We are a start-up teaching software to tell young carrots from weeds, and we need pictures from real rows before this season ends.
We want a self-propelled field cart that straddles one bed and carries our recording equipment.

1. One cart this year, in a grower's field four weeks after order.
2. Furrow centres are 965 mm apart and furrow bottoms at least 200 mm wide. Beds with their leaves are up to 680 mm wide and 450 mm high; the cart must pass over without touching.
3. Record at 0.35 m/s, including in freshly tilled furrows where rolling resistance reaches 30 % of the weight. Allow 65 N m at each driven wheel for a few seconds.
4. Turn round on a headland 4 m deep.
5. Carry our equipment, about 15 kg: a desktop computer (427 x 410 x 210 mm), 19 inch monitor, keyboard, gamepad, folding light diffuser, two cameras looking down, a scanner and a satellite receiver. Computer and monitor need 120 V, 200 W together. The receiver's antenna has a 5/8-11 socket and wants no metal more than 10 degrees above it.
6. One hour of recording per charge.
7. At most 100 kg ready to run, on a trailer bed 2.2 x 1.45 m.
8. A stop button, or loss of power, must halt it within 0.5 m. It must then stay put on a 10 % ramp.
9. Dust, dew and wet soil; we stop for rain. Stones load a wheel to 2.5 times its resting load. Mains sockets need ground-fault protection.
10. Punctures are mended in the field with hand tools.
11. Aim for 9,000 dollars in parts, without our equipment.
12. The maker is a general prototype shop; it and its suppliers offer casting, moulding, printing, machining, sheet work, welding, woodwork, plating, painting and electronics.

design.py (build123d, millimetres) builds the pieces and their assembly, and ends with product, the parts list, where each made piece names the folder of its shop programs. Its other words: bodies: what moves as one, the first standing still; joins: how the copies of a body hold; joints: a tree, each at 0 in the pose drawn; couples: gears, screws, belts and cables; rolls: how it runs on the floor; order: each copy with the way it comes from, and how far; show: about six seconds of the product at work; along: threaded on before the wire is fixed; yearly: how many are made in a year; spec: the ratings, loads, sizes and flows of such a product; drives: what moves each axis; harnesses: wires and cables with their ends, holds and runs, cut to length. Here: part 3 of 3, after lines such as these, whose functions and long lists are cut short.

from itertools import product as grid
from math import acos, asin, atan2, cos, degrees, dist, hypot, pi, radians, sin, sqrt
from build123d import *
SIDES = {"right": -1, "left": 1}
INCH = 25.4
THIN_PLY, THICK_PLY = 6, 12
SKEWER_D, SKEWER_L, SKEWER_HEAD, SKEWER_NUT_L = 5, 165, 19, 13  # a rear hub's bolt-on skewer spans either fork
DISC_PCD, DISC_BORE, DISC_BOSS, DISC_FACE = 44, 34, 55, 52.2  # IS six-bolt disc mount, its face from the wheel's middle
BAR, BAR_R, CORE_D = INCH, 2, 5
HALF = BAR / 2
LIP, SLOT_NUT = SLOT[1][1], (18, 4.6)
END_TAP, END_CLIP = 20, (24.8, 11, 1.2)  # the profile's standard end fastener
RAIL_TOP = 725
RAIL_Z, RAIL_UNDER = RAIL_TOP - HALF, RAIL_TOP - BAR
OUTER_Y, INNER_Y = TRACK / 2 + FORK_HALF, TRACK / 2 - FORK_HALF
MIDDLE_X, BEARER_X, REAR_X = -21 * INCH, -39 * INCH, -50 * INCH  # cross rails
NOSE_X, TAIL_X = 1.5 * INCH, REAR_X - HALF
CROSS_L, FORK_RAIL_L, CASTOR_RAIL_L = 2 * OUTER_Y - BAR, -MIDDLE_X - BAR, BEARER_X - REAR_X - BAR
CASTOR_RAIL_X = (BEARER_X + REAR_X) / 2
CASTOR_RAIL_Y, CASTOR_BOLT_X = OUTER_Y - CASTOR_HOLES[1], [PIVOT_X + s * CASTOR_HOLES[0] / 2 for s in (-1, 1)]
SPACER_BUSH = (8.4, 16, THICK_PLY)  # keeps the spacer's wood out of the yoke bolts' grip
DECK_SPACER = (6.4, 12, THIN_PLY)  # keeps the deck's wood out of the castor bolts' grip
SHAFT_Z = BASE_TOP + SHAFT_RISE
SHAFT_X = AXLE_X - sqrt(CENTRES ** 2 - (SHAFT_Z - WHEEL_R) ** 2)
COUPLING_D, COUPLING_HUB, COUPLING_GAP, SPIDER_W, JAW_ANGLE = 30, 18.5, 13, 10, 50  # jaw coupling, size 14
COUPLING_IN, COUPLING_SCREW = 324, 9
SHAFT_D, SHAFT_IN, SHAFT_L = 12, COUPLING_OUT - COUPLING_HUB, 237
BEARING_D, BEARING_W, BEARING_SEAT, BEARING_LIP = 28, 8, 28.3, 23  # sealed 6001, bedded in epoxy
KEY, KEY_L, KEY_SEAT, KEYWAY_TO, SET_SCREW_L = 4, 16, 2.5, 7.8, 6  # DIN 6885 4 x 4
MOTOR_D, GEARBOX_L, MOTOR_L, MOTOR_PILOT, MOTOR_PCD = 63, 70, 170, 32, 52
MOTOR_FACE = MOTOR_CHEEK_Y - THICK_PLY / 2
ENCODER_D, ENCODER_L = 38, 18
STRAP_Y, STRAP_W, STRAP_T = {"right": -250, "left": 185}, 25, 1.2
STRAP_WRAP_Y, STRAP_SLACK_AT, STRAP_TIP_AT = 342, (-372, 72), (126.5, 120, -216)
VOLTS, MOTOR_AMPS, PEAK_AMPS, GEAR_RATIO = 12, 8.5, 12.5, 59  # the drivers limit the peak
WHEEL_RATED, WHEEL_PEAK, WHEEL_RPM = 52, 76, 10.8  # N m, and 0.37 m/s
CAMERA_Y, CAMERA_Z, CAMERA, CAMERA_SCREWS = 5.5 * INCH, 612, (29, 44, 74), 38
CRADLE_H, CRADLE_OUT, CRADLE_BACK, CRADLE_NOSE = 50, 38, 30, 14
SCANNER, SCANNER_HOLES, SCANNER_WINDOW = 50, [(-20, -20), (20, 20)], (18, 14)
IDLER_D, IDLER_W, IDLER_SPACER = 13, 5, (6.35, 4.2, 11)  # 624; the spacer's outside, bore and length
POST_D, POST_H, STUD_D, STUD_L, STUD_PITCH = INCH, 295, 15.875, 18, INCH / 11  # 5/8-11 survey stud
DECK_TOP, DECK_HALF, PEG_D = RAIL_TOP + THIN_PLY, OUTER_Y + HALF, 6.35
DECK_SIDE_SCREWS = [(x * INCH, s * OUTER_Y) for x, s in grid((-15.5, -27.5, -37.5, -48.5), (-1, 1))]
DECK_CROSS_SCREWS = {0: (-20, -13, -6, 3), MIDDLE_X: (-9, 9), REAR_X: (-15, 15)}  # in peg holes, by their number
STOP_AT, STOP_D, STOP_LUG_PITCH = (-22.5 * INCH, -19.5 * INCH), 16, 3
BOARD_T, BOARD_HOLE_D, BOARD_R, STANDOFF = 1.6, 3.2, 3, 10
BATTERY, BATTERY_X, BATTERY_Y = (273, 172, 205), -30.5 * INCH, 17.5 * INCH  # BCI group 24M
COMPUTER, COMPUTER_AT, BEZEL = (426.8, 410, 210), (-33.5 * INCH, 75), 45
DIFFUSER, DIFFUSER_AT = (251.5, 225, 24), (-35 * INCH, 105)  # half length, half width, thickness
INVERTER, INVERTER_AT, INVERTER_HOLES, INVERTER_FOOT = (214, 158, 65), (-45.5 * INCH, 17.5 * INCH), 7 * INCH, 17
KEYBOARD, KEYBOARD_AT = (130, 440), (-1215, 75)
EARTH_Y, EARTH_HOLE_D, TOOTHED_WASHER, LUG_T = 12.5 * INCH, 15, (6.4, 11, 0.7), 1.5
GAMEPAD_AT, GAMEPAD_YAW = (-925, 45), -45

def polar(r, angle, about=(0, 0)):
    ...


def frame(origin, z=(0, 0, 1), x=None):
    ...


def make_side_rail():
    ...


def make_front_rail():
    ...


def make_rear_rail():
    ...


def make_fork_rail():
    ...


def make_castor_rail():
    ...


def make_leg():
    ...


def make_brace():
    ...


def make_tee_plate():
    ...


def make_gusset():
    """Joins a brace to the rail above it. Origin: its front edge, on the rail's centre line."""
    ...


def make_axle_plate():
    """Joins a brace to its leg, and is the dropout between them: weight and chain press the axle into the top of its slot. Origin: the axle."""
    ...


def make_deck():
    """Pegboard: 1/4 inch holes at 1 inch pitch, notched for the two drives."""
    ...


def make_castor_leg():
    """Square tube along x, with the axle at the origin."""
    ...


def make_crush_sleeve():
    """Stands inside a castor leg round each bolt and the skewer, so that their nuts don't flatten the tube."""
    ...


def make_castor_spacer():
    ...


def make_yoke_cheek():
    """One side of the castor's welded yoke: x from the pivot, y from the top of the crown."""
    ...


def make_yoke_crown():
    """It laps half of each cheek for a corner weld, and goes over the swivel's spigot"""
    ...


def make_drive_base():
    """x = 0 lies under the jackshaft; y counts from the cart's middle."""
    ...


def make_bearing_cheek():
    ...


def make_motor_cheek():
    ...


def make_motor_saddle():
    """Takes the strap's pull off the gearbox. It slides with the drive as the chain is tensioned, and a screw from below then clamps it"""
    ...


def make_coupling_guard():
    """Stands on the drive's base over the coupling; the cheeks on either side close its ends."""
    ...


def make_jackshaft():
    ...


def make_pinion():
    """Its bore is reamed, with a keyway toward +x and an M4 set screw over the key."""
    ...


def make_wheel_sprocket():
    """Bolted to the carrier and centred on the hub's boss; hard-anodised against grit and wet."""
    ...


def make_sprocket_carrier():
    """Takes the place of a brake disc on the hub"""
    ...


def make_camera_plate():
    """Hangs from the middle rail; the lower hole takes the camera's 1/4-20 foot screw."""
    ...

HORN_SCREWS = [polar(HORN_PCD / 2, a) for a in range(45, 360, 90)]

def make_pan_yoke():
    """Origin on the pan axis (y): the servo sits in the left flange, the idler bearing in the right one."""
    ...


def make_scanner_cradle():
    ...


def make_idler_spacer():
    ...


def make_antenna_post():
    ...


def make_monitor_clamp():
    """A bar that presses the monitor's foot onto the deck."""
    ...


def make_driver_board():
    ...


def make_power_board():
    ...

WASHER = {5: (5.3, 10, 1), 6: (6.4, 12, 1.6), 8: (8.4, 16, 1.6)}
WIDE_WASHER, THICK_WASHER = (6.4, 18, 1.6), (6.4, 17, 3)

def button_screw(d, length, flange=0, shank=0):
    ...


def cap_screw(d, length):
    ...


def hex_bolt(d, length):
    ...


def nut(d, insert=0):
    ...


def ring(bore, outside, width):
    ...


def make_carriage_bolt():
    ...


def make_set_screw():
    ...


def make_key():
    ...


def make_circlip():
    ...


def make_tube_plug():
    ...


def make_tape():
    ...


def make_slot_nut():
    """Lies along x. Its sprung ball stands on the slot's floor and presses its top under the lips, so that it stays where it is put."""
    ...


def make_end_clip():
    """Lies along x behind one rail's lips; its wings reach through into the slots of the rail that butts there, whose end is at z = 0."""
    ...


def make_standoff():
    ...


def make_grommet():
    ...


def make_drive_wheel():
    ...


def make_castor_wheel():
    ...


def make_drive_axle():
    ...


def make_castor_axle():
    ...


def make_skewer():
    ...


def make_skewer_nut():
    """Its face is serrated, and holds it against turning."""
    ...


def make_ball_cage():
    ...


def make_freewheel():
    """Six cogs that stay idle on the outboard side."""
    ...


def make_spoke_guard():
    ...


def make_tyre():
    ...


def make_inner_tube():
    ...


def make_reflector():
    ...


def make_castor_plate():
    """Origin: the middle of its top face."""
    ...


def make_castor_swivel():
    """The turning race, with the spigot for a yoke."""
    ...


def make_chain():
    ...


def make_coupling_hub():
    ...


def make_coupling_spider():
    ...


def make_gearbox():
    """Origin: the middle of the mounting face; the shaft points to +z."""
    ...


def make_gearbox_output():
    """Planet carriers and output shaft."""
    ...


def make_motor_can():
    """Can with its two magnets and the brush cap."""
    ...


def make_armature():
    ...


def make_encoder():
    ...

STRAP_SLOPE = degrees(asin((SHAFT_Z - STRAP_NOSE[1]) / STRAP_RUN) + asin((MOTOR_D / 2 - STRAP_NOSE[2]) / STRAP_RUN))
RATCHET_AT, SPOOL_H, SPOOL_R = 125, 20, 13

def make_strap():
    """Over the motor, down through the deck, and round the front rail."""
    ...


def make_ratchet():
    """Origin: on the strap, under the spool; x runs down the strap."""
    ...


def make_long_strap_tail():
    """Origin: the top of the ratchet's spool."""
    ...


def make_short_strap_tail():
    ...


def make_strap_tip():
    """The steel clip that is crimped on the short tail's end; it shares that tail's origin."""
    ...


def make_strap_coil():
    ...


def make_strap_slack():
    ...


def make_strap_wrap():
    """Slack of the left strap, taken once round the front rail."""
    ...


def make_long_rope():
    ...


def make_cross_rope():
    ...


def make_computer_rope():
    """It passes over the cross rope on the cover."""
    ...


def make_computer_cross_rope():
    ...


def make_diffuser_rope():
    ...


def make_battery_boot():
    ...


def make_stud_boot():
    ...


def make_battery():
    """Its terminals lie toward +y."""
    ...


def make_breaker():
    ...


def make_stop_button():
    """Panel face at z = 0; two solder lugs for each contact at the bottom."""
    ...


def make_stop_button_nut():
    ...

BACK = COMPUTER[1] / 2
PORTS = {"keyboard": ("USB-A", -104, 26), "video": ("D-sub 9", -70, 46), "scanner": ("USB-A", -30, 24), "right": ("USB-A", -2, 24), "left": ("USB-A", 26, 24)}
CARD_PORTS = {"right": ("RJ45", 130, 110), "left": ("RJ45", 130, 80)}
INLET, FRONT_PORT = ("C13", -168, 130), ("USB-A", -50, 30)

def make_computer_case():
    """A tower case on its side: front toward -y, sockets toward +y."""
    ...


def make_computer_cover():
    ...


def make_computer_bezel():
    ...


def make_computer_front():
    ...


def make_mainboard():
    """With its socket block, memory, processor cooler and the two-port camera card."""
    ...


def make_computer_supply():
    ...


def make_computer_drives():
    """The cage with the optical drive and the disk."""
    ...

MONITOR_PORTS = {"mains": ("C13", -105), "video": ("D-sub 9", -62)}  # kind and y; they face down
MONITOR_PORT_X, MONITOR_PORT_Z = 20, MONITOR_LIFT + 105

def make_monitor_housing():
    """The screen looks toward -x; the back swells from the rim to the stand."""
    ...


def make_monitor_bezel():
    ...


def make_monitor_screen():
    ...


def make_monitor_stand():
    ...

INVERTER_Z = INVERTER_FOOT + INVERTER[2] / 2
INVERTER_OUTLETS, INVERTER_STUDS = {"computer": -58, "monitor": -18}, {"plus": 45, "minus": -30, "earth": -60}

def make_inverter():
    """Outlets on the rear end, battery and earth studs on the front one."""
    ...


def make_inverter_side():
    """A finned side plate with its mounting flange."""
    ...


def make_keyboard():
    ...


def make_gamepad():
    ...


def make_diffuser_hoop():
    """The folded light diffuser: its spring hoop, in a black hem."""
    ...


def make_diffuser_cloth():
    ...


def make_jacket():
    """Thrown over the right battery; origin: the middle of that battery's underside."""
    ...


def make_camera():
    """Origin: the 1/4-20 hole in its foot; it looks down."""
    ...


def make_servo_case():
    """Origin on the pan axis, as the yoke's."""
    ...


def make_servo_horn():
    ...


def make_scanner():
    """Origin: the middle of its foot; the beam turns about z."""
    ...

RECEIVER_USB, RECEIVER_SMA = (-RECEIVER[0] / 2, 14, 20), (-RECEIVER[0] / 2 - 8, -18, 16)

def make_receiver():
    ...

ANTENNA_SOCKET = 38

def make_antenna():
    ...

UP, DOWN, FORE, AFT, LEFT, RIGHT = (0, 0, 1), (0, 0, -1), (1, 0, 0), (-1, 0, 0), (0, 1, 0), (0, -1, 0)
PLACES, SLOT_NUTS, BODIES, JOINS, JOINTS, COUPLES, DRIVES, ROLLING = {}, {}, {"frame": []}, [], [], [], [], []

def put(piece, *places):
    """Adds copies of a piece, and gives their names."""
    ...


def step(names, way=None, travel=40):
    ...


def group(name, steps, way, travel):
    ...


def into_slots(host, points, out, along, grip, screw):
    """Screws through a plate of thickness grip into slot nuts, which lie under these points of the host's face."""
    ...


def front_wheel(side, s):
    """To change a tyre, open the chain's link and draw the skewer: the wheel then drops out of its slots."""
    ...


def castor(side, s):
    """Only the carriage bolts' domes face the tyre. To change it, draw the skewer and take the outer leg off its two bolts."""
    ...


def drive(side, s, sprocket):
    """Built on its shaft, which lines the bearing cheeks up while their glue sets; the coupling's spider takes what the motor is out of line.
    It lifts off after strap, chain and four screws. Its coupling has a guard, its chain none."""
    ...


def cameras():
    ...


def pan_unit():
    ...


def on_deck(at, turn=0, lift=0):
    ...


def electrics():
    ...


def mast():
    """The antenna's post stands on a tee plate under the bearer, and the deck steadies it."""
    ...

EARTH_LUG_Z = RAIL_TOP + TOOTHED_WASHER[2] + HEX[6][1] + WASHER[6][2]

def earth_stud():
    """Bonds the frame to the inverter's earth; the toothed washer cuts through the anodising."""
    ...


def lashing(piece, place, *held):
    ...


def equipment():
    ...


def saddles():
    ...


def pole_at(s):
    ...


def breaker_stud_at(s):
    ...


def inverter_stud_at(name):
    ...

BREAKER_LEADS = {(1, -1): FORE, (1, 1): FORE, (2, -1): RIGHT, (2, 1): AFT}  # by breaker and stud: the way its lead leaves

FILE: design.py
def boots():
    """One on every stud that carries a battery's plus, once its lead is on."""
    poles = put("Battery boot", *[place * frame(pole_at(1), UP, LEFT) for place in PLACES["Battery"]])
    studs = put("Stud boot", *[PLACES["Breaker"][n - 1] * frame(breaker_stud_at(s), UP, way) for (n, s), way in BREAKER_LEADS.items()],
                PLACES["Inverter"][0] * frame(inverter_stud_at("plus")))
    JOINS.extend([name, on, "press"] for name, on in zip(poles + studs, ["Battery-1", "Battery-2", *[f"Breaker-{n}" for n, _ in BREAKER_LEADS], "Inverter-1"]))
    return [step(poles + studs, UP, 30)]


def straps():
    steps = []
    for n, (side, y) in enumerate(STRAP_Y.items(), 1):
        slope = Pos(SHAFT_X, y, SHAFT_Z) * Rot(0, STRAP_SLOPE, 0) * Pos(RATCHET_AT, 0, MOTOR_D / 2 + STRAP_T)
        spool = Pos((slope * Pos(0, 0, SPOOL_H)).position) * Pos(0, 0, SPOOL_R)
        steps += [lashing("Strap", Pos(0, y, 0), "Deck-1", f"Gearbox-{n}" if abs(y) > MOTOR_FACE - GEARBOX_L else f"Motor can-{n}"), step(put("Ratchet", slope), UP)]
        loose = {"right": [("Long strap tail", spool, f"Ratchet-{n}"), ("Strap coil", slope * Pos(4, 0, 0), f"Strap-{n}")],
                 "left": [("Short strap tail", spool, f"Ratchet-{n}"), ("Strap wrap", Pos(0, STRAP_WRAP_Y, RAIL_Z), "Front rail-1")]}[side]
        for piece, place, on in loose:
            name = put(piece, place)
            JOINS.append([*name, on, "tie"])
            steps.append({"put": name, "in_place": "wound"})
    JOINS.append(["Strap tip-1", "Short strap tail-1", "crimp"])
    return [*steps, step(put("Strap tip", *PLACES["Short strap tail"]), DOWN)]


def belongings():
    JOINS.extend([["Strap slack-1", "Deck-1", "rests"], ["Gamepad-1", "Diffuser cloth-1", "rests"], ["Jacket-1", "Battery-1", "rests"], ["Jacket-1", "Deck-1", "rests"]])
    return [step(put("Strap slack", on_deck(STRAP_SLACK_AT)), UP), step(put("Gamepad", on_deck(GAMEPAD_AT, GAMEPAD_YAW, COMPUTER[2] + DIFFUSER[2])), UP),
            step(put("Jacket", on_deck((BATTERY_X, -BATTERY_Y))), UP, 400)]


def end_fasteners(points, out):
    """A clip and a screw in the tapped end of each rail that butts toward out against the rail at these points.
    They slide into that rail's slot, and a key through its hole then draws the two rails together."""
    ends = [frame(Vector(*p, RAIL_Z) - Vector(out) * HALF, out) for p in points]
    return [step(put("End clip", *ends), out, 10), step(put("Screw M6x20", *[at * Pos(0, 0, LIP + END_CLIP[2]) for at in ends]), out, 25)]


def rails():
    """The frame comes first. Its slot nuts are slid to their places while the slots are open; one that is missed rolls in from the side."""
    cross = lambda x: Pos(x, 0, RAIL_Z) * Rot(0, 0, 90)
    to_sides = lambda *places: [one for s in SIDES.values() for one in end_fasteners([(x, s * OUTER_Y) for x in places], (0, s, 0))]
    (front, middle), (rear, bearer) = put("Front rail", cross(0), cross(MIDDLE_X)), put("Rear rail", cross(REAR_X), cross(BEARER_X))
    steps, tail = [step([middle]), step(SLOT_NUTS["middle"], LEFT, CROSS_L)], [step([rear]), step(SLOT_NUTS["rear"], LEFT, CROSS_L)]
    for side, s in SIDES.items():
        y = s * INNER_Y
        steps += group(side + " fork rail", [step(put("Fork rail", Pos(MIDDLE_X / 2, y, RAIL_Z))), *end_fasteners([(MIDDLE_X, y)], AFT)], (0, s, 0), 200)
        y = s * CASTOR_RAIL_Y
        tail += group(side + " castor rail", [step(put("Castor rail", Pos(CASTOR_RAIL_X, y, RAIL_Z))), *end_fasteners([(REAR_X, y)], AFT), *end_fasteners([(BEARER_X, y)], FORE)],
                      (0, s, 0), 120)
    tail += [step([bearer], LEFT, CROSS_L), step(SLOT_NUTS["bearer"], RIGHT, CROSS_L), *to_sides(BEARER_X, REAR_X)]
    return [*steps, step(SLOT_NUTS["fork"], FORE, FORK_RAIL_L), step([front], FORE), step(SLOT_NUTS["front"], LEFT, CROSS_L), *to_sides(MIDDLE_X),
            step(put("Side rail", *[Pos(0, s * OUTER_Y, RAIL_Z) for s in SIDES.values()]), AFT, NOSE_X - MIDDLE_X + BAR),
            *group("rear frame", tail, AFT, BEARER_X - TAIL_X + BAR), step(SLOT_NUTS["side"], FORE, NOSE_X - TAIL_X)]


def deck():
    hosts = {0: "front", MIDDLE_X: "middle", REAR_X: "rear"}
    return [step(put("Deck", Pos(0, 0, RAIL_TOP)), UP), into_slots("side", [(*at, RAIL_TOP) for at in DECK_SIDE_SCREWS], UP, FORE, THIN_PLY, "Flanged screw"),
            *[into_slots(hosts[x], [(x, n * INCH, RAIL_TOP) for n in holes], UP, LEFT, THIN_PLY, "Flanged screw") for x, holes in DECK_CROSS_SCREWS.items()]]


ORDER = [*front_wheel("right", -1), *front_wheel("left", 1), *pan_unit(), *cameras(), *earth_stud(), *deck(), *castor("right", -1), *castor("left", 1),
         *saddles(), *drive("right", -1, "Wheel sprocket-1"), *drive("left", 1, "Wheel sprocket-2"),
         *electrics(), *mast(), *equipment(), *boots(), *straps(), *belongings()]
ORDER = rails() + ORDER


# ---------------------------------------------------------------- wiring
# 12 V drive rail, 17 A (25 A for seconds): right battery, 30 A breaker, power board, and a 10 A fuse to each driver board (Right feed, Left feed).
#   It floats: the drivers' USB ports are isolated, so that no motor current can return through the computer.
# Each driver board runs one motor (8.5 A, limited to 12.5 A) and reads its encoder; it makes 5 V, 2 A for logic and encoder.
# Stop circuit, 12 V behind a 3 A fuse: the button's two contacts (Stop) feed the lines RUN_A and RUN_B, which go along with each feed.
#   Each line holds in a changeover relay in one lead of each motor; either relay cuts the motor, and none closes on a load.
#   With the button down, a wire broken or the power off, the relays lay the motors across brake resistors: the cart stops within 0.1 m,
#   and on a 10 % ramp it creeps at about 0.04 m/s. Logic and encoders stay live, and the relays close again only on the computer's command.
#   RUN_A also feeds the 5 V servo supply (the pan servo, on the left board: 0.25 A, 3.4 A stalled).
# 12 V computer rail, 20 A: left battery, 30 A breaker, inverter; from its ground-fault outlets 120 V for computer (1.5 A) and monitor (0.3 A).
#   Their earth cores and the frame (Frame earth) are bonded to the inverter's case.
# The computer feeds and reads the cameras (Ethernet with power), the scanner, the receiver and the keyboard (USB);
#   the gamepad reaches it by radio.

def end(on, by, at, out, **more):
    """A harness's end; at, out, row and exit are given in the coordinates of the piece."""
    piece, _, number = on.rpartition("-")
    place = PLACES[piece][int(number) - 1]
    there = lambda p: (place * Pos(p)).position
    ways = {word: [round(v, 4) for v in there(way) - place.position] for word, way in {"out": out, **more}.items() if word in ("out", "row", "exit")}
    return {"on": on, "by": by, "at": [round(v, 2) for v in there(at)], **more, **ways}


def on_board(board, ref, **more):
    return {"board": board, "ref": ref, **more}


def pole(n, s, out):
    return end(f"Battery-{n}", "ring M8", pole_at(s), out, row=UP)


def breaker(n, s):
    return end(f"Breaker-{n}", "ring M6", breaker_stud_at(s), BREAKER_LEADS[n, s], row=UP)


def inverter_stud(name, out=FORE):
    return end("Inverter-1", "ring M6", inverter_stud_at(name), out, row=UP)


def outlet(name, way):
    """An angled plug, so that the cord stays close to the inverter."""
    return end("Inverter-1", "C13", (-INVERTER[0] / 2, INVERTER_OUTLETS[name], INVERTER_Z), AFT, row=UP, exit=way)


def port(kind, x, z, on="Mainboard-1"):
    return end(on, kind, (x, BACK, z), LEFT, row=FORE)


def monitor_port(name):
    kind, y = MONITOR_PORTS[name]
    return end("Monitor housing-1", kind, (MONITOR_PORT_X, y, MONITOR_PORT_Z), DOWN, row=LEFT)


def tie(x, y, along, d=4):
    """A cable tie through two neighbouring peg holes; x and y count the holes."""
    return {"tie": "Deck-1", "at": [x * INCH, y * INCH, DECK_TOP + d / 2 + 0.3], "along": along}


def over(x, y, z=4):
    return [x, y, DECK_TOP + z]


def with_ties(way):
    """The ties of a way by name, and the way with these names."""
    return {f"tie {k}": one for k, one in enumerate(way) if isinstance(one, dict)}, [f"tie {k}" if isinstance(one, dict) else one for k, one in enumerate(way)]


def pin_to_pin(a, b, wires):
    return [[net, f"{a}.{k}", f"{b}.{k}", size, amps] for k, (net, size, amps) in enumerate(wires, 1)]


def harness(name, a, way, b, wires=(), cable=None, cover=None):
    """One run from a to b; way lists its free lengths, guide points and ties."""
    holds, via = with_ties(way)
    run = ["a", *via, "b"]
    return {"name": name, "after": "Keyboard-1", "ends": {"a": a, "b": b}, "holds": holds, "runs": [{"via": run, "cover": cover} if cover else run],
            "wires": pin_to_pin("a", "b", wires), "cables": [{**cable, "from": "a", "to": "b"}] if cable else []}


def pair(plus, minus):
    return [(plus, "AWG14 red silicone", MOTOR_AMPS), (minus, "AWG14 black silicone", MOTOR_AMPS)]


def feed(name, n, trunk, power, run):
    """From the power board to driver board n: its fused supply and the two lines of the stop circuit.
    trunk: the ties and what lies between them; power, run: each branch's way to the first tie, and on from the last."""
    holds, via = with_ties(trunk)
    return {"name": name, "after": "Keyboard-1", "holds": holds,
            "ends": {"a": on_board("Power board-1", f"J{1 + n}", out=LEFT), "b": on_board(f"Driver board-{n}", "J1", out=AFT),
                     "c": on_board("Power board-1", f"J{4 + n}"), "d": on_board(f"Driver board-{n}", "J7")},
            "runs": [["a", *power[0], via[0]], ["c", *run[0], via[0]], {"via": via, "cover": "ties"}, [via[-1], *power[1], "b"], [via[-1], *run[1], "d"]],
            "wires": pin_to_pin("a", "b", pair(f"OUT{n}>+12V", "GND")) + pin_to_pin("c", "d", RUN_WIRES)}


def motor_leads(n):
    return end(f"Motor can-{n}", "lead", (0, MOTOR_D / 2 - 7, -MOTOR_L), DOWN, row=FORE, pitch=5)


def encoder_socket(n):
    return end(f"Encoder-{n}", "JST XH 4", (0, 0, -MOTOR_L - ENCODER_L), DOWN, row=FORE)


def camera_socket(n):
    return end(f"Camera-{n}", "RJ45", (CAMERA[0] / 2, 0, CAMERA[2] / 2), UP, row=LEFT)


USB, ETHERNET = {"kind": "USB cable", "d": 3.8, "amps": 0.5}, {"kind": "Cat6", "d": 5, "amps": 0.1}
MAINS = {"kind": "3x0.75 mains cable", "d": 6.2, "cores": [["L", "1", "1", "brown", 1.5], ["N", "2", "2", "blue", 1.5], ["PE", "3", "3", "green-yellow", 0]]}
ENCODER_WIRES = [("+5V", "AWG24 red", 0.03), ("GND", "AWG24 black", 0.03), ("ENC_A", "AWG24 yellow", 0.01), ("ENC_B", "AWG24 blue", 0.01)]

RUN_WIRES = [("RUN_A", "AWG22 yellow", 0.3), ("RUN_B", "AWG22 white", 0.1)]
HARNESSES = [
    harness("Drive battery lead", pole(1, 1, LEFT), [255, over(-876, -335, 185), over(-875, -335, 70)], breaker(1, -1), [("BAT1", "AWG10 red silicone", 2 * MOTOR_AMPS)],
            cover="red sleeve"),
    {"name": "Drive supply", "after": "Keyboard-1",
     "ends": {"plus": breaker(1, 1), "minus": pole(1, -1, LEFT), "board": on_board("Power board-1", "J1", out=AFT)},
     "holds": {"tie": tie(-23, -13.5, FORE, 8)},
     "runs": [["plus", 370, over(-860, -305, 8), over(-790, -335), "tie"], ["minus", 300, over(-672, -332, 180), over(-670, -335, 60), "tie"], ["tie", 95, "board"]],
     "wires": [["VBAT", "plus.1", "board.1", "AWG10 red silicone", 2 * MOTOR_AMPS], ["GND", "minus.1", "board.2", "AWG10 black silicone", 2 * MOTOR_AMPS]]},
    harness("Stop", end("Stop button-1", "solder", (0, 0, -36), DOWN, row=LEFT, pitch=STOP_LUG_PITCH),
            [105, over(-566, -478, -62), {"by": "glue", "on": "Deck-1", "at": over(-22 * INCH, -18 * INCH, -THIN_PLY / 2), "along": UP}, 150, over(-525, -443, 62)],
            on_board("Power board-1", "J4"), [wire for line in RUN_WIRES for wire in (("STOP", "AWG22 red", line[2]), line)]),
    feed("Right feed", 1, [tie(-16.5, -10, LEFT, 8), 262, over(-412, -150), over(-370, -80), tie(-12, -2.5, FORE, 8)], ([90], [155]),
         ([190, over(-430, -340, 55)], [245, over(-190, -45, 50), over(-130, -50, 62)])),
    feed("Left feed", 2, [tie(-18.5, -9, LEFT, 8), 315, over(-440, -100), over(-370, -25), tie(-12, -0.5, FORE, 8)], ([110], [185, over(-235, 35, 8)]),
         ([210, over(-465, -335, 55)], [265, over(-215, 15, 30), over(-135, 68, 62)])),
    harness("Right motor", motor_leads(1), [175, over(-230, -85, 62), over(-200, -80, 25)], on_board("Driver board-1", "J2", out=AFT), pair("MOTOR_A", "MOTOR_B")),
    harness("Left motor", motor_leads(2), [205, over(-232, 65, 64), over(-200, 36, 36)], on_board("Driver board-2", "J2", out=AFT), pair("MOTOR_A", "MOTOR_B")),
    harness("Right encoder", encoder_socket(1), [250, over(-222, -70, 42), over(-180, -25, 55), over(-115, -15, 65)], on_board("Driver board-1", "J4"), ENCODER_WIRES, cover="twisted"),
    harness("Left encoder", encoder_socket(2), [225, over(-200, 92, 42), over(-120, 108, 65)], on_board("Driver board-2", "J4"), ENCODER_WIRES, cover="twisted"),
    harness("Servo", end("Servo case-1", "lead", (0, CRADLE_OUT + 44, 0), LEFT, row=FORE, pitch=1.4),
            [245, over(-515, 110, -85), over(-489, 136, -25), over(-484, 141, 14), tie(-16, 6.5, FORE, 3), 415, over(-290, 150), over(-240, 112, 12), over(-150, 128, 35), over(-95, 125, 70)],
            on_board("Driver board-2", "J5"), [("GND", "AWG24 brown", 1), ("VSERVO", "AWG24 red", 1), ("SERVO", "AWG24 orange", 0.01)]),
    harness("Right driver USB", on_board("Driver board-1", "J3", out=AFT),
            [296, over(-300, -38, 16), over(-385, -26, 16), tie(-18, -0.5, AFT), 260, over(-555, 60), tie(-22.5, 7, LEFT), 440, over(-590, 300), over(-680, 338), over(-820, 340, 12)], port(*PORTS["right"]), cable=USB),
    harness("Left driver USB", on_board("Driver board-2", "J3", out=AFT),
            [285, over(-240, 98), over(-280, 150, 6), tie(-16, 7.5, AFT), 470, over(-540, 215), over(-610, 295, 10), over(-700, 325), over(-795, 330, 16)], port(*PORTS["left"]), cable=USB),
    harness("Scanner USB", end("Scanner-1", "micro USB", (0, 0, 0), DOWN, row=FORE),
            [350, over(-650, 2, -105), over(-640, 8, -55), over(-598, 12, -20), over(-597, 20, 22), tie(-23.5, 5, LEFT), 470, over(-608, 270, 26), over(-690, 343, 30), over(-845, 345, 28)],
            port(*PORTS["scanner"]), cable=USB | {"kind": "USB flex cable"}),
    harness("Right camera", camera_socket(1), [310, over(-498, -140, -5), over(-520, -105, 50), tie(-21.5, 2, LEFT, 5), 465, over(-560, 240, 30), over(-620, 330, 95), over(-690, 340, 110)],
            port(*CARD_PORTS["right"]), cable=ETHERNET),
    harness("Left camera", camera_socket(2), [445, over(-499, 141, -5), over(-520, 180, 55), over(-610, 305, 65), over(-685, 338, 80)], port(*CARD_PORTS["left"]), cable=ETHERNET),
    harness("Computer battery lead", pole(2, 1, LEFT), [460, over(-710, 335, 205), over(-880, 335, 170), over(-940, 375, 60)], breaker(2, -1), [("BAT2", "AWG10 red silicone", 20)],
            cover="red sleeve"),
    harness("Inverter plus", breaker(2, 1), [83], inverter_stud("plus"), [("INVERTER", "AWG10 red silicone", 20)]),
    harness("Inverter minus", pole(2, -1, FORE), [250, over(-950, 392, 180), over(-975, 410, 80)], inverter_stud("minus"), [("RETURN", "AWG10 black silicone", 20)]),
    harness("Frame earth", inverter_stud("earth", RIGHT), [155, over(-1052, 332, 36), tie(-45, 12.5, AFT), 120],
            {"on": "Earth bolt-1", "by": "ring M6", "at": [REAR_X, EARTH_Y, EARTH_LUG_Z], "out": FORE, "row": UP}, [("PE", "AWG14 green-yellow", 0)]),
    harness("Computer mains", outlet("computer", RIGHT), [335, over(-1255, 338, 72), over(-1180, 340, 95), over(-1070, 358, 120)], port(*INLET, "Computer supply-1"), cable=MAINS),
    harness("Monitor mains", outlet("monitor", LEFT), [455, over(-1274, 500, 30), over(-1245, 548, 20), over(-1190, 550), tie(-37, 21.5, FORE, 6.2), 340, tie(-24, 21.5, FORE, 6.2), 510,
                                                       over(-575, 500), over(-572, 340), over(-520, 275), over(-450, 280, 25)], monitor_port("mains"), cable=MAINS),
    harness("Video", monitor_port("video"), [580, over(-484, 378, 36), over(-570, 355, 38), over(-700, 345, 45), over(-880, 350, 48)], port(*PORTS["video"]),
            cable={"kind": "VGA coax cable", "d": 5.5, "amps": 0.1}),
    harness("Keyboard", end("Keyboard-1", "lead", (KEYBOARD[0] / 2, 205, 8), FORE), [235, over(-1080, 305), over(-990, 335, 18)], port(*PORTS["keyboard"]), cable=USB),
    harness("Receiver USB", end("Receiver-1", "USB-B", RECEIVER_USB, AFT, row=LEFT), [135],
            end("Computer front-1", FRONT_PORT[0], (FRONT_PORT[1], 1 - BACK, FRONT_PORT[2]), RIGHT, row=FORE), cable=USB),
    harness("Antenna lead", end("Antenna-1", "SMA", (0, -ANTENNA_SOCKET, 10), DOWN), [310, over(-905, -270, 90), over(-865, -272, 24)],
            end("Receiver-1", "SMA", RECEIVER_SMA, AFT), cable={"kind": "RG174 coax", "d": 2.8, "amps": 0.05}),
]


# ---------------------------------------------------------------- pieces

PLY, STEEL = "birch plywood", "blackened steel"
MADE = {("aluminium 6063-T6", "aluminium"): ["Side rail", "Front rail", "Rear rail", "Fork rail", "Castor rail", "Leg", "Brace"],
        ("aluminium 6061-T6", "aluminium"): ["Tee plate", "Gusset", "Axle plate", "Sprocket carrier", "Camera plate", "Castor leg", "Crush sleeve", "Idler spacer", "Antenna post"],
        ("aluminium 5052-H32", "aluminium"): ["Pan yoke", "Scanner cradle", "Coupling guard"],
        ("aluminium 7075-T6", "#b0a797 anodised aluminium"): ["Wheel sprocket"],
        ("plywood", "white paint"): ["Deck"],
        ("plywood", PLY): ["Castor spacer", "Drive base", "Bearing cheek", "Motor cheek", "Motor saddle", "Monitor clamp"],
        ("steel C45", "zinc steel"): ["Jackshaft"],
        ("structural steel S355", "#b8bcc2 paint"): ["Yoke crown", "Yoke cheek"],
        ("steel C45", STEEL): ["Pinion"],
        ("FR4", "red plastic"): ["Driver board"],
        ("FR4", "black plastic"): ["Power board"]}


def thread(male, d, pitch, start, end):
    return {"male": male, "d": d, "pitch": pitch, "from": list(start), "to": list(end)}


def tapped(d, pitch, points, z0, z1):
    return [thread(False, d, pitch, (*p, z0), (*p, z1)) for p in points]


STANDARD = {"Screw M6x10": "ISO7380 M6x10", "Screw M6x12": "ISO7380 M6x12", "Screw M6x14": "ISO7380 M6x14", "Screw M6x16": "ISO7380 M6x16", "Screw M6x20": "ISO7380 M6x20", "Screw M6x25": "ISO7380 M6x25",
            "Screw M6x45": "ISO7380 M6x45", "Bolt M6x45": "ISO4017 M6x45", "Earth bolt": "ISO4017 M6x45", "Nut M6": "ISO4032 M6", "Sprocket screw": "ISO7380 M5x16",
            "Screw M5x10": "ISO7380 M5x10", "Screw M5x20": "ISO4762 M5x20", "Screw M4x25": "ISO4762 M4x25", "Screw M3x6": "ISO7380 M3x6", "Screw M3x8": "ISO7380 M3x8",
            "Screw M3x10": "ISO7380 M3x10", "Set screw": "ISO4026 M4x6", "Bolt M6x55": "ISO4017 M6x55", "Lock nut M4": "ISO10511 M4", "Lock nut M5": "ISO7040 M5",
            "Lock nut M6": "ISO7040 M6", "Lock nut M8": "ISO7040 M8", "Washer M5": "ISO7089 M5", "Washer M6": "ISO7089 M6", "Washer M8": "ISO7089 M8",
            "Bearing outer ring": "BEARING 6001", "Bearing inner ring": "BEARING 6001", "Idler outer ring": "BEARING 624", "Idler inner ring": "BEARING 624"}
BLACK, RED_WEB, ROPE = "black plastic", "#f0281e fabric", "#14603c fabric"
# What is sold as a unit: its parts, each with its finish, material and grams
UNITS = {
    "roll-in T-slot nut M6 with spring ball, 10 series": {"Slot nut": ("zinc steel", "steel", 5)},
    "wing clip of a standard end fastener, 10 series": {"End clip": ("zinc steel", "steel", 3)},
    "carriage bolt M8 x 55, small head and short square (ISO 8678)": {"Bolt M8x55": ("zinc steel", "steel", 26)},
    "bolt-on skewer M5 x 165 for a rear hub": {"Skewer": ("zinc steel", "steel", 34)},
    "serrated skewer nut M5": {"Skewer nut": (STEEL, "steel", 18)},
    "spacer 16 x 8.4 x 12": {"Spacer bush": ("aluminium", "aluminium", 4.7)},
    "jaw coupling size 14, keyed 12 bores, 12.5 N m (25 peak)": {"Coupling hub": ("steel", "steel", 95), "Coupling spider": ("red plastic", "TPU", 4)},
    "insulating boot for an M8 battery stud": {"Battery boot": ("red rubber", "rubber", 6)},
    "insulating boot for an M6 stud": {"Stud boot": ("red rubber", "rubber", 3)},
    "flanged button head screw M6 x 12 (ISO 7380-2)": {"Flanged screw": ("zinc steel", "steel", 5)},
    "button head screw 1/4-20 x 1/2": {"Camera screw": (STEEL, "steel", 4)},
    "parallel key DIN 6885 A 4 x 4 x 16": {"Key": ("steel", "steel", 2)},
    "circlip DIN 471 12 x 1": {"Circlip": (STEEL, "spring steel", 0.5)},
    "wide washer ISO 7093 M6": {"Wide washer": ("zinc steel", "steel", 3)},
    "thick washer DIN 7349 M6": {"Thick washer": ("zinc steel", "steel", 4.6)},
    "toothed washer DIN 6798 A 6.4": {"Toothed washer": ("zinc steel", "spring steel", 0.4)},
    "spacer 12 x 6.4 x 6": {"Deck spacer": ("aluminium", "aluminium", 1.3)},
    "ribbed plug for 1 inch square tube": {"Tube plug": ("light grey plastic", "HDPE", 2)},
    "self-adhesive hook-and-loop tape 25 mm, both halves": {"Keyboard tape": ("black fabric", "fabric", 2)},
    "hex standoff M3 x 10, female both ends": {"Standoff": ("nickel", "brass", 2)},
    "rubber grommet, 22 bore, for a 28 hole in a 6 panel": {"Grommet": ("black rubber", "rubber", 4)},
    "26 inch bicycle rear wheel, 135 six-bolt quick-release hub, complete with tyre and freewheel": {
        "Drive wheel": ("aluminium", "aluminium", 1000), "Drive axle": ("steel", "steel", 140), "Drive ball cage": ("steel", "bearing steel", 10),
        "Drive tyre": ("#3a3835 rubber", "rubber", 720), "Drive tube": ("black rubber", "rubber", 170), "Freewheel": (STEEL, "steel", 400),
        "Spoke guard": ("light grey plastic", "PP", 25), "Reflector": ("white plastic", "acrylic", 25)},
    "26 inch bicycle front wheel, 100 quick-release hub, complete with tyre": {
        "Castor wheel": ("aluminium", "aluminium", 880), "Castor axle": ("steel", "steel", 90), "Castor ball cage": ("steel", "bearing steel", 10),
        "Castor tyre": ("#3a3835 rubber", "rubber", 720), "Castor tube": ("black rubber", "rubber", 170)},
    "castor swivel section for a welded-on yoke, 4 x 4-1/2 inch plate, double ball race, 400 kg": {"Castor plate": ("zinc steel", "steel", 700), "Castor swivel": ("steel", "steel", 290)},
    "roller chain ANSI 41, 116 pitches with connecting link": {"Chain": (STEEL, "steel", 600)},
    "DC motor 12 V 8.5 A with planetary gearbox 59:1, 57 rpm, 10.6 N m (25 peak), with 100-line quadrature encoder": {
        "Gearbox": ("aluminium", "aluminium", 480), "Gearbox output": ("steel", "steel", 420), "Motor can": ("black paint", "steel", 650),
        "Armature": ("copper", "steel", 450), "Encoder": (BLACK, "PC", 25)},
    "ratchet strap 25 mm": {"Strap": (RED_WEB, "fabric", 20), "Ratchet": ("zinc steel", "steel", 200), "Long strap tail": (RED_WEB, "fabric", 12),
                            "Short strap tail": (RED_WEB, "fabric", 10), "Strap coil": (RED_WEB, "fabric", 35), "Strap wrap": (RED_WEB, "fabric", 8),
                            "Strap tip": ("zinc steel", "steel", 17)},
    "spare lashing strap 25 mm": {"Strap slack": (RED_WEB, "fabric", 36)},
    "braided rope 5 mm x 1.2 m": {"Long rope": (ROPE, "cord", 16)},
    "braided rope 5 mm x 1 m": {"Cross rope": (ROPE, "cord", 13)},
    "braided rope 5 mm x 1.5 m": {"Computer rope": (ROPE, "cord", 20)},
    "braided rope 5 mm x 1.4 m": {"Computer cross rope": (ROPE, "cord", 19)},
    "braided rope 5 mm x 2 m": {"Diffuser rope": (ROPE, "cord", 26)},
    "marine lead-acid battery 12 V 45 Ah, group 24M": {"Battery": (BLACK, "PP", 13000)},
    "surface-mount circuit breaker 30 A 48 V with hand switch": {"Breaker": (BLACK, "bakelite", 130)},
    "emergency stop button 16 mm, latching, 2 NC 3 A": {"Stop button": ("red plastic", "PC", 25), "Stop button nut": (BLACK, "PA6", 2)},
    "desktop computer 120 V 170 W, with Bluetooth": {
        "Computer case": ("#26262c paint", "steel", 3300), "Computer cover": ("#26262c paint", "steel", 900), "Computer bezel": ("#d0d0d6 plastic", "ABS", 200),
        "Computer front": (BLACK, "ABS", 300), "Mainboard": ("green plastic", "FR4", 1200), "Computer supply": ("zinc steel", "steel", 1300), "Computer drives": ("zinc steel", "steel", 1300)},
    "19 inch monitor 120 V 30 W with stand": {"Monitor housing": ("#2c3140 plastic", "ABS", 1500), "Monitor bezel": ("#c4c8d2 plastic", "ABS", 200),
                                              "Monitor screen": ("#b4c4cc plastic", "glass", 1300), "Monitor stand": (BLACK, "ABS", 1300)},
    "inverter 12 V to 120 V 300 W, fused, with ground-fault (GFCI) outlets": {"Inverter": ("#e6d23c paint", "aluminium", 1100), "Inverter side": ("black paint", "aluminium", 180)},
    "USB keyboard": {"Keyboard": (BLACK, "ABS", 550)},
    "Bluetooth gamepad": {"Gamepad": ("#3c4668 plastic", "ABS", 280)},
    "folding light diffuser": {"Diffuser hoop": ("black fabric", "fabric", 250), "Diffuser cloth": ("white fabric", "fabric", 200)},
    "jacket": {"Jacket": ("#23242f fabric", "fabric", 600)},
    "GigE machine vision camera with C-mount lens, PoE 3 W": {"Camera": ("black paint", "aluminium", 240)},
    "digital servo, standard size, 5 V, 1.8 N m, with round horn": {"Servo case": (BLACK, "PA6", 60), "Servo horn": ("aluminium", "aluminium", 5)},
    "scanning laser range finder, USB 5 V 2.5 W": {"Scanner": (BLACK, "PC", 160)},
    "RTK satellite receiver, USB 5 V 2 W": {"Receiver": ("dark grey paint", "aluminium", 220)},
    "survey GNSS antenna, 5/8-11 socket": {"Antenna": ("white plastic", "ASA", 350)},
}
FREEWHEEL_THREAD = (34.8, INCH / 24, (0, 0, 24), (0, 0, 36))  # 1.37 x 24
THREADS = {"Slot nut": tapped(6, 1, [(0, 0)], 0, -SLOT_NUT[1]), "Flanged screw": [thread(True, 6, 1, (0, 0, 0), (0, 0, -12))],
           "Camera screw": [thread(True, 6.35, 1.27, (0, 0, 0), (0, 0, -INCH / 2))], "Camera": [thread(False, 6.35, 1.27, (0, 0, 0), (7, 0, 0))],
           "Standoff": tapped(3, 0.5, [(0, 0)], 0, STANDOFF), "Bolt M8x55": [thread(True, 8, 1.25, (0, 0, -33), (0, 0, -55))],
           "Skewer": [thread(True, SKEWER_D, 0.8, (0, 0, 25 - SKEWER_L), (0, 0, -SKEWER_L))], "Skewer nut": tapped(SKEWER_D, 0.8, [(0, 0)], 0, SKEWER_NUT_L),
           "Coupling hub": [thread(False, 4, 0.7, (COUPLING_D / 2, 0, COUPLING_SCREW), (KEYWAY_TO, 0, COUPLING_SCREW))],
           "Drive wheel": tapped(5, 0.8, [polar(DISC_PCD / 2, a) for a in range(0, 360, 60)], -DISC_FACE, 10 - DISC_FACE) + [thread(True, *FREEWHEEL_THREAD)],
           "Freewheel": [thread(False, *FREEWHEEL_THREAD)],
           "Gearbox": tapped(5, 0.8, [polar(MOTOR_PCD / 2, a) for a in range(45, 360, 90)], 0, -10),
           "Stop button": [thread(True, STOP_D, 1, (0, 0, 0), (0, 0, -14))], "Stop button nut": tapped(STOP_D, 1, [(0, 0)], 0, 4),
           "Servo horn": tapped(3, 0.5, HORN_SCREWS, 0, 3), "Scanner": tapped(3, 0.5, SCANNER_HOLES, 0, 7), "Antenna": tapped(STUD_D, STUD_PITCH, [(0, 0)], 0, 22)}

PIECES = {name: {"folder": name.lower().replace(" ", "_"), "material": material, "finish": finish} for (material, finish), names in MADE.items() for name in names}
PIECES |= {name: {"bought": bought} for name, bought in STANDARD.items()}
PIECES |= {name: {"bought": bought, "finish": finish, "material": material, "grams": grams} for bought, parts in UNITS.items() for name, (finish, material, grams) in parts.items()}
for name, threads in THREADS.items():
    PIECES[name]["threads"] = threads
for name in ("Screw M6x12", "Screw M6x45"):
    PIECES[name]["finish"] = "black zinc steel"
PIECES["Jacket"]["prop"] = True


def copies(piece, shape):
    return [place * shape for place in PLACES[piece]]


if __name__ == "__main__":
    tyre, tube, cage = make_tyre(), make_inner_tube(), make_ball_cage()
    assembly = Compound(children=[
        *copies("Side rail", make_side_rail()),  # Side rail
        *copies("Front rail", make_front_rail()),  # Front rail
        *copies("Rear rail", make_rear_rail()),  # Rear rail
        *copies("Fork rail", make_fork_rail()),  # Fork rail
        *copies("Castor rail", make_castor_rail()),  # Castor rail
        *copies("Leg", make_leg()),  # Leg
        *copies("Brace", make_brace()),  # Brace
        *copies("Tee plate", make_tee_plate()),  # Tee plate
        *copies("Gusset", make_gusset()),  # Gusset
        *copies("Camera plate", make_camera_plate()),  # Camera plate
        *copies("Castor leg", make_castor_leg()),  # Castor leg
        *copies("Crush sleeve", make_crush_sleeve()),  # Crush sleeve
        *copies("Idler spacer", make_idler_spacer()),  # Idler spacer
        *copies("Antenna post", make_antenna_post()),  # Antenna post
        *copies("Sprocket carrier", make_sprocket_carrier()),  # Sprocket carrier
        *copies("Pan yoke", make_pan_yoke()),  # Pan yoke
        *copies("Scanner cradle", make_scanner_cradle()),  # Scanner cradle
        *copies("Coupling guard", make_coupling_guard()),  # Coupling guard
        *copies("Deck", make_deck()),  # Deck
        *copies("Axle plate", make_axle_plate()),  # Axle plate
        *copies("Castor spacer", make_castor_spacer()),  # Castor spacer
        *copies("Drive base", make_drive_base()),  # Drive base
        *copies("Bearing cheek", make_bearing_cheek()),  # Bearing cheek
        *copies("Motor cheek", make_motor_cheek()),  # Motor cheek
        *copies("Motor saddle", make_motor_saddle()),  # Motor saddle
        *copies("Wheel sprocket", make_wheel_sprocket()),  # Wheel sprocket
        *copies("Monitor clamp", make_monitor_clamp()),  # Monitor clamp
        *copies("Jackshaft", make_jackshaft()),  # Jackshaft
        *copies("Yoke crown", make_yoke_crown()),  # Yoke crown
        *copies("Yoke cheek", make_yoke_cheek()),  # Yoke cheek
        *copies("Pinion", make_pinion()),  # Pinion
        *copies("Driver board", make_driver_board()),  # Driver board
        *copies("Power board", make_power_board()),  # Power board
        *copies("Screw M6x10", button_screw(6, 10)),  # Screw M6x10
        *copies("Screw M6x12", button_screw(6, 12)),  # Screw M6x12
        *copies("Screw M6x16", button_screw(6, 16)),  # Screw M6x16
        *copies("Screw M6x20", button_screw(6, 20)),  # Screw M6x20
        *copies("Screw M6x25", button_screw(6, 25)),  # Screw M6x25
        *copies("Screw M6x45", button_screw(6, 45)),  # Screw M6x45
        *copies("Screw M6x14", button_screw(6, 14)),  # Screw M6x14
        *copies("Screw M5x10", button_screw(5, 10)),  # Screw M5x10
        *copies("Sprocket screw", button_screw(5, 16)),  # Sprocket screw
        *copies("Screw M5x20", cap_screw(5, 20)),  # Screw M5x20
        *copies("Screw M4x25", cap_screw(4, 25)),  # Screw M4x25
        *copies("Screw M3x6", button_screw(3, 6)),  # Screw M3x6
        *copies("Screw M3x8", button_screw(3, 8)),  # Screw M3x8
        *copies("Screw M3x10", button_screw(3, 10)),  # Screw M3x10
        *copies("Set screw", make_set_screw()),  # Set screw
        *copies("Bolt M6x45", hex_bolt(6, 45)),  # Bolt M6x45
        *copies("Earth bolt", hex_bolt(6, 45)),  # Earth bolt
        *copies("Bolt M6x55", hex_bolt(6, 55)),  # Bolt M6x55
        *copies("Bolt M8x55", make_carriage_bolt()),  # Bolt M8x55
        *copies("Nut M6", nut(6)),  # Nut M6
        *copies("Lock nut M4", nut(4, 1.8)),  # Lock nut M4
        *copies("Lock nut M6", nut(6, 1.8)),  # Lock nut M6
        *copies("Lock nut M8", nut(8, 2.4)),  # Lock nut M8
        *copies("Lock nut M5", nut(5, 1.5)),  # Lock nut M5
        *copies("Washer M5", ring(*WASHER[5])),  # Washer M5
        *copies("Washer M6", ring(*WASHER[6])),  # Washer M6
        *copies("Washer M8", ring(*WASHER[8])),  # Washer M8
        *copies("Wide washer", ring(*WIDE_WASHER)),  # Wide washer
        *copies("Thick washer", ring(*THICK_WASHER)),  # Thick washer
        *copies("Toothed washer", ring(*TOOTHED_WASHER)),  # Toothed washer
        *copies("Deck spacer", ring(*DECK_SPACER)),  # Deck spacer
        *copies("Spacer bush", ring(*SPACER_BUSH)),  # Spacer bush
        *copies("Circlip", make_circlip()),  # Circlip
        *copies("Tube plug", make_tube_plug()),  # Tube plug
        *copies("Keyboard tape", make_tape()),  # Keyboard tape
        *copies("Bearing outer ring", ring(17.2, BEARING_D, BEARING_W)),  # Bearing outer ring
        *copies("Bearing inner ring", ring(SHAFT_D, 17.1, BEARING_W)),  # Bearing inner ring
        *copies("Idler outer ring", ring(7, IDLER_D, IDLER_W)),  # Idler outer ring
        *copies("Idler inner ring", ring(4, 6.9, IDLER_W)),  # Idler inner ring
        *copies("Slot nut", make_slot_nut()),  # Slot nut
        *copies("End clip", make_end_clip()),  # End clip
        *copies("Flanged screw", button_screw(6, 12, flange=13.6)),  # Flanged screw
        *copies("Camera screw", button_screw(6, INCH / 2, shank=6.35)),  # Camera screw
        *copies("Key", make_key()),  # Key
        *copies("Standoff", make_standoff()),  # Standoff
        *copies("Grommet", make_grommet()),  # Grommet
        *copies("Drive wheel", make_drive_wheel()),  # Drive wheel
        *copies("Drive axle", make_drive_axle()),  # Drive axle
        *copies("Drive ball cage", cage),  # Drive ball cage
        *copies("Drive tyre", tyre),  # Drive tyre
        *copies("Drive tube", tube),  # Drive tube
        *copies("Freewheel", make_freewheel()),  # Freewheel
        *copies("Spoke guard", make_spoke_guard()),  # Spoke guard
        *copies("Reflector", make_reflector()),  # Reflector
        *copies("Castor wheel", make_castor_wheel()),  # Castor wheel
        *copies("Castor axle", make_castor_axle()),  # Castor axle
        *copies("Castor ball cage", cage),  # Castor ball cage
        *copies("Castor tyre", tyre),  # Castor tyre
        *copies("Castor tube", tube),  # Castor tube
        *copies("Skewer", make_skewer()),  # Skewer
        *copies("Skewer nut", make_skewer_nut()),  # Skewer nut
        *copies("Castor plate", make_castor_plate()),  # Castor plate
        *copies("Castor swivel", make_castor_swivel()),  # Castor swivel
        *copies("Chain", make_chain()),  # Chain
        *copies("Coupling hub", make_coupling_hub()),  # Coupling hub
        *copies("Coupling spider", make_coupling_spider()),  # Coupling spider
        *copies("Gearbox", make_gearbox()),  # Gearbox
        *copies("Gearbox output", make_gearbox_output()),  # Gearbox output
        *copies("Motor can", make_motor_can()),  # Motor can
        *copies("Armature", make_armature()),  # Armature
        *copies("Encoder", make_encoder()),  # Encoder
        *copies("Strap", make_strap()),  # Strap
        *copies("Ratchet", make_ratchet()),  # Ratchet
        *copies("Long strap tail", make_long_strap_tail()),  # Long strap tail
        *copies("Short strap tail", make_short_strap_tail()),  # Short strap tail
        *copies("Strap tip", make_strap_tip()),  # Strap tip
        *copies("Strap coil", make_strap_coil()),  # Strap coil
        *copies("Strap wrap", make_strap_wrap()),  # Strap wrap
        *copies("Strap slack", make_strap_slack()),  # Strap slack
        *copies("Long rope", make_long_rope()),  # Long rope
        *copies("Cross rope", make_cross_rope()),  # Cross rope
        *copies("Computer rope", make_computer_rope()),  # Computer rope
        *copies("Computer cross rope", make_computer_cross_rope()),  # Computer cross rope
        *copies("Diffuser rope", make_diffuser_rope()),  # Diffuser rope
        *copies("Battery", make_battery()),  # Battery
        *copies("Battery boot", make_battery_boot()),  # Battery boot
        *copies("Stud boot", make_stud_boot()),  # Stud boot
        *copies("Breaker", make_breaker()),  # Breaker
        *copies("Stop button", make_stop_button()),  # Stop button
        *copies("Stop button nut", make_stop_button_nut()),  # Stop button nut
        *copies("Computer case", make_computer_case()),  # Computer case
        *copies("Computer cover", make_computer_cover()),  # Computer cover
        *copies("Computer bezel", make_computer_bezel()),  # Computer bezel
        *copies("Computer front", make_computer_front()),  # Computer front
        *copies("Mainboard", make_mainboard()),  # Mainboard
        *copies("Computer supply", make_computer_supply()),  # Computer supply
        *copies("Computer drives", make_computer_drives()),  # Computer drives
        *copies("Monitor housing", make_monitor_housing()),  # Monitor housing
        *copies("Monitor bezel", make_monitor_bezel()),  # Monitor bezel
        *copies("Monitor screen", make_monitor_screen()),  # Monitor screen
        *copies("Monitor stand", make_monitor_stand()),  # Monitor stand
        *copies("Inverter", make_inverter()),  # Inverter
        *copies("Inverter side", make_inverter_side()),  # Inverter side
        *copies("Keyboard", make_keyboard()),  # Keyboard
        *copies("Gamepad", make_gamepad()),  # Gamepad
        *copies("Diffuser hoop", make_diffuser_hoop()),  # Diffuser hoop
        *copies("Diffuser cloth", make_diffuser_cloth()),  # Diffuser cloth
        *copies("Jacket", make_jacket()),  # Jacket
        *copies("Camera", make_camera()),  # Camera
        *copies("Servo case", make_servo_case()),  # Servo case
        *copies("Servo horn", make_servo_horn()),  # Servo horn
        *copies("Scanner", make_scanner()),  # Scanner
        *copies("Receiver", make_receiver()),  # Receiver
        *copies("Antenna", make_antenna()),  # Antenna
    ])

product = {
    "name": "CarrotBot field cart",
    "yearly": 1,
    "pieces": PIECES,
    "bodies": BODIES,
    "joins": JOINS,
    "joints": JOINTS,
    "couples": COUPLES,
    "drives": DRIVES,
    "rolls": {"along": list(FORE), "wheels": ROLLING},
    "harnesses": HARNESSES,
    "order": ORDER,
    "show": [{"move": move, "seconds": seconds, "steady": True} for move, seconds in [
        ({"roll": 700, "scanner pan": 45}, 2), ({"roll": 1400, "scanner pan": -45}, 2),
        ({"roll": 1750, "scanner pan": 0, "right castor": 15, "left castor": 15}, 1), ({"roll": 2100, "right castor": 0, "left castor": 0}, 1)]],
    "spec": {"grams": 80000,
             "volts": VOLTS, "loads": [{"joint": side + " wheel", "newton_metres": WHEEL_PEAK} for side in SIDES]},
}
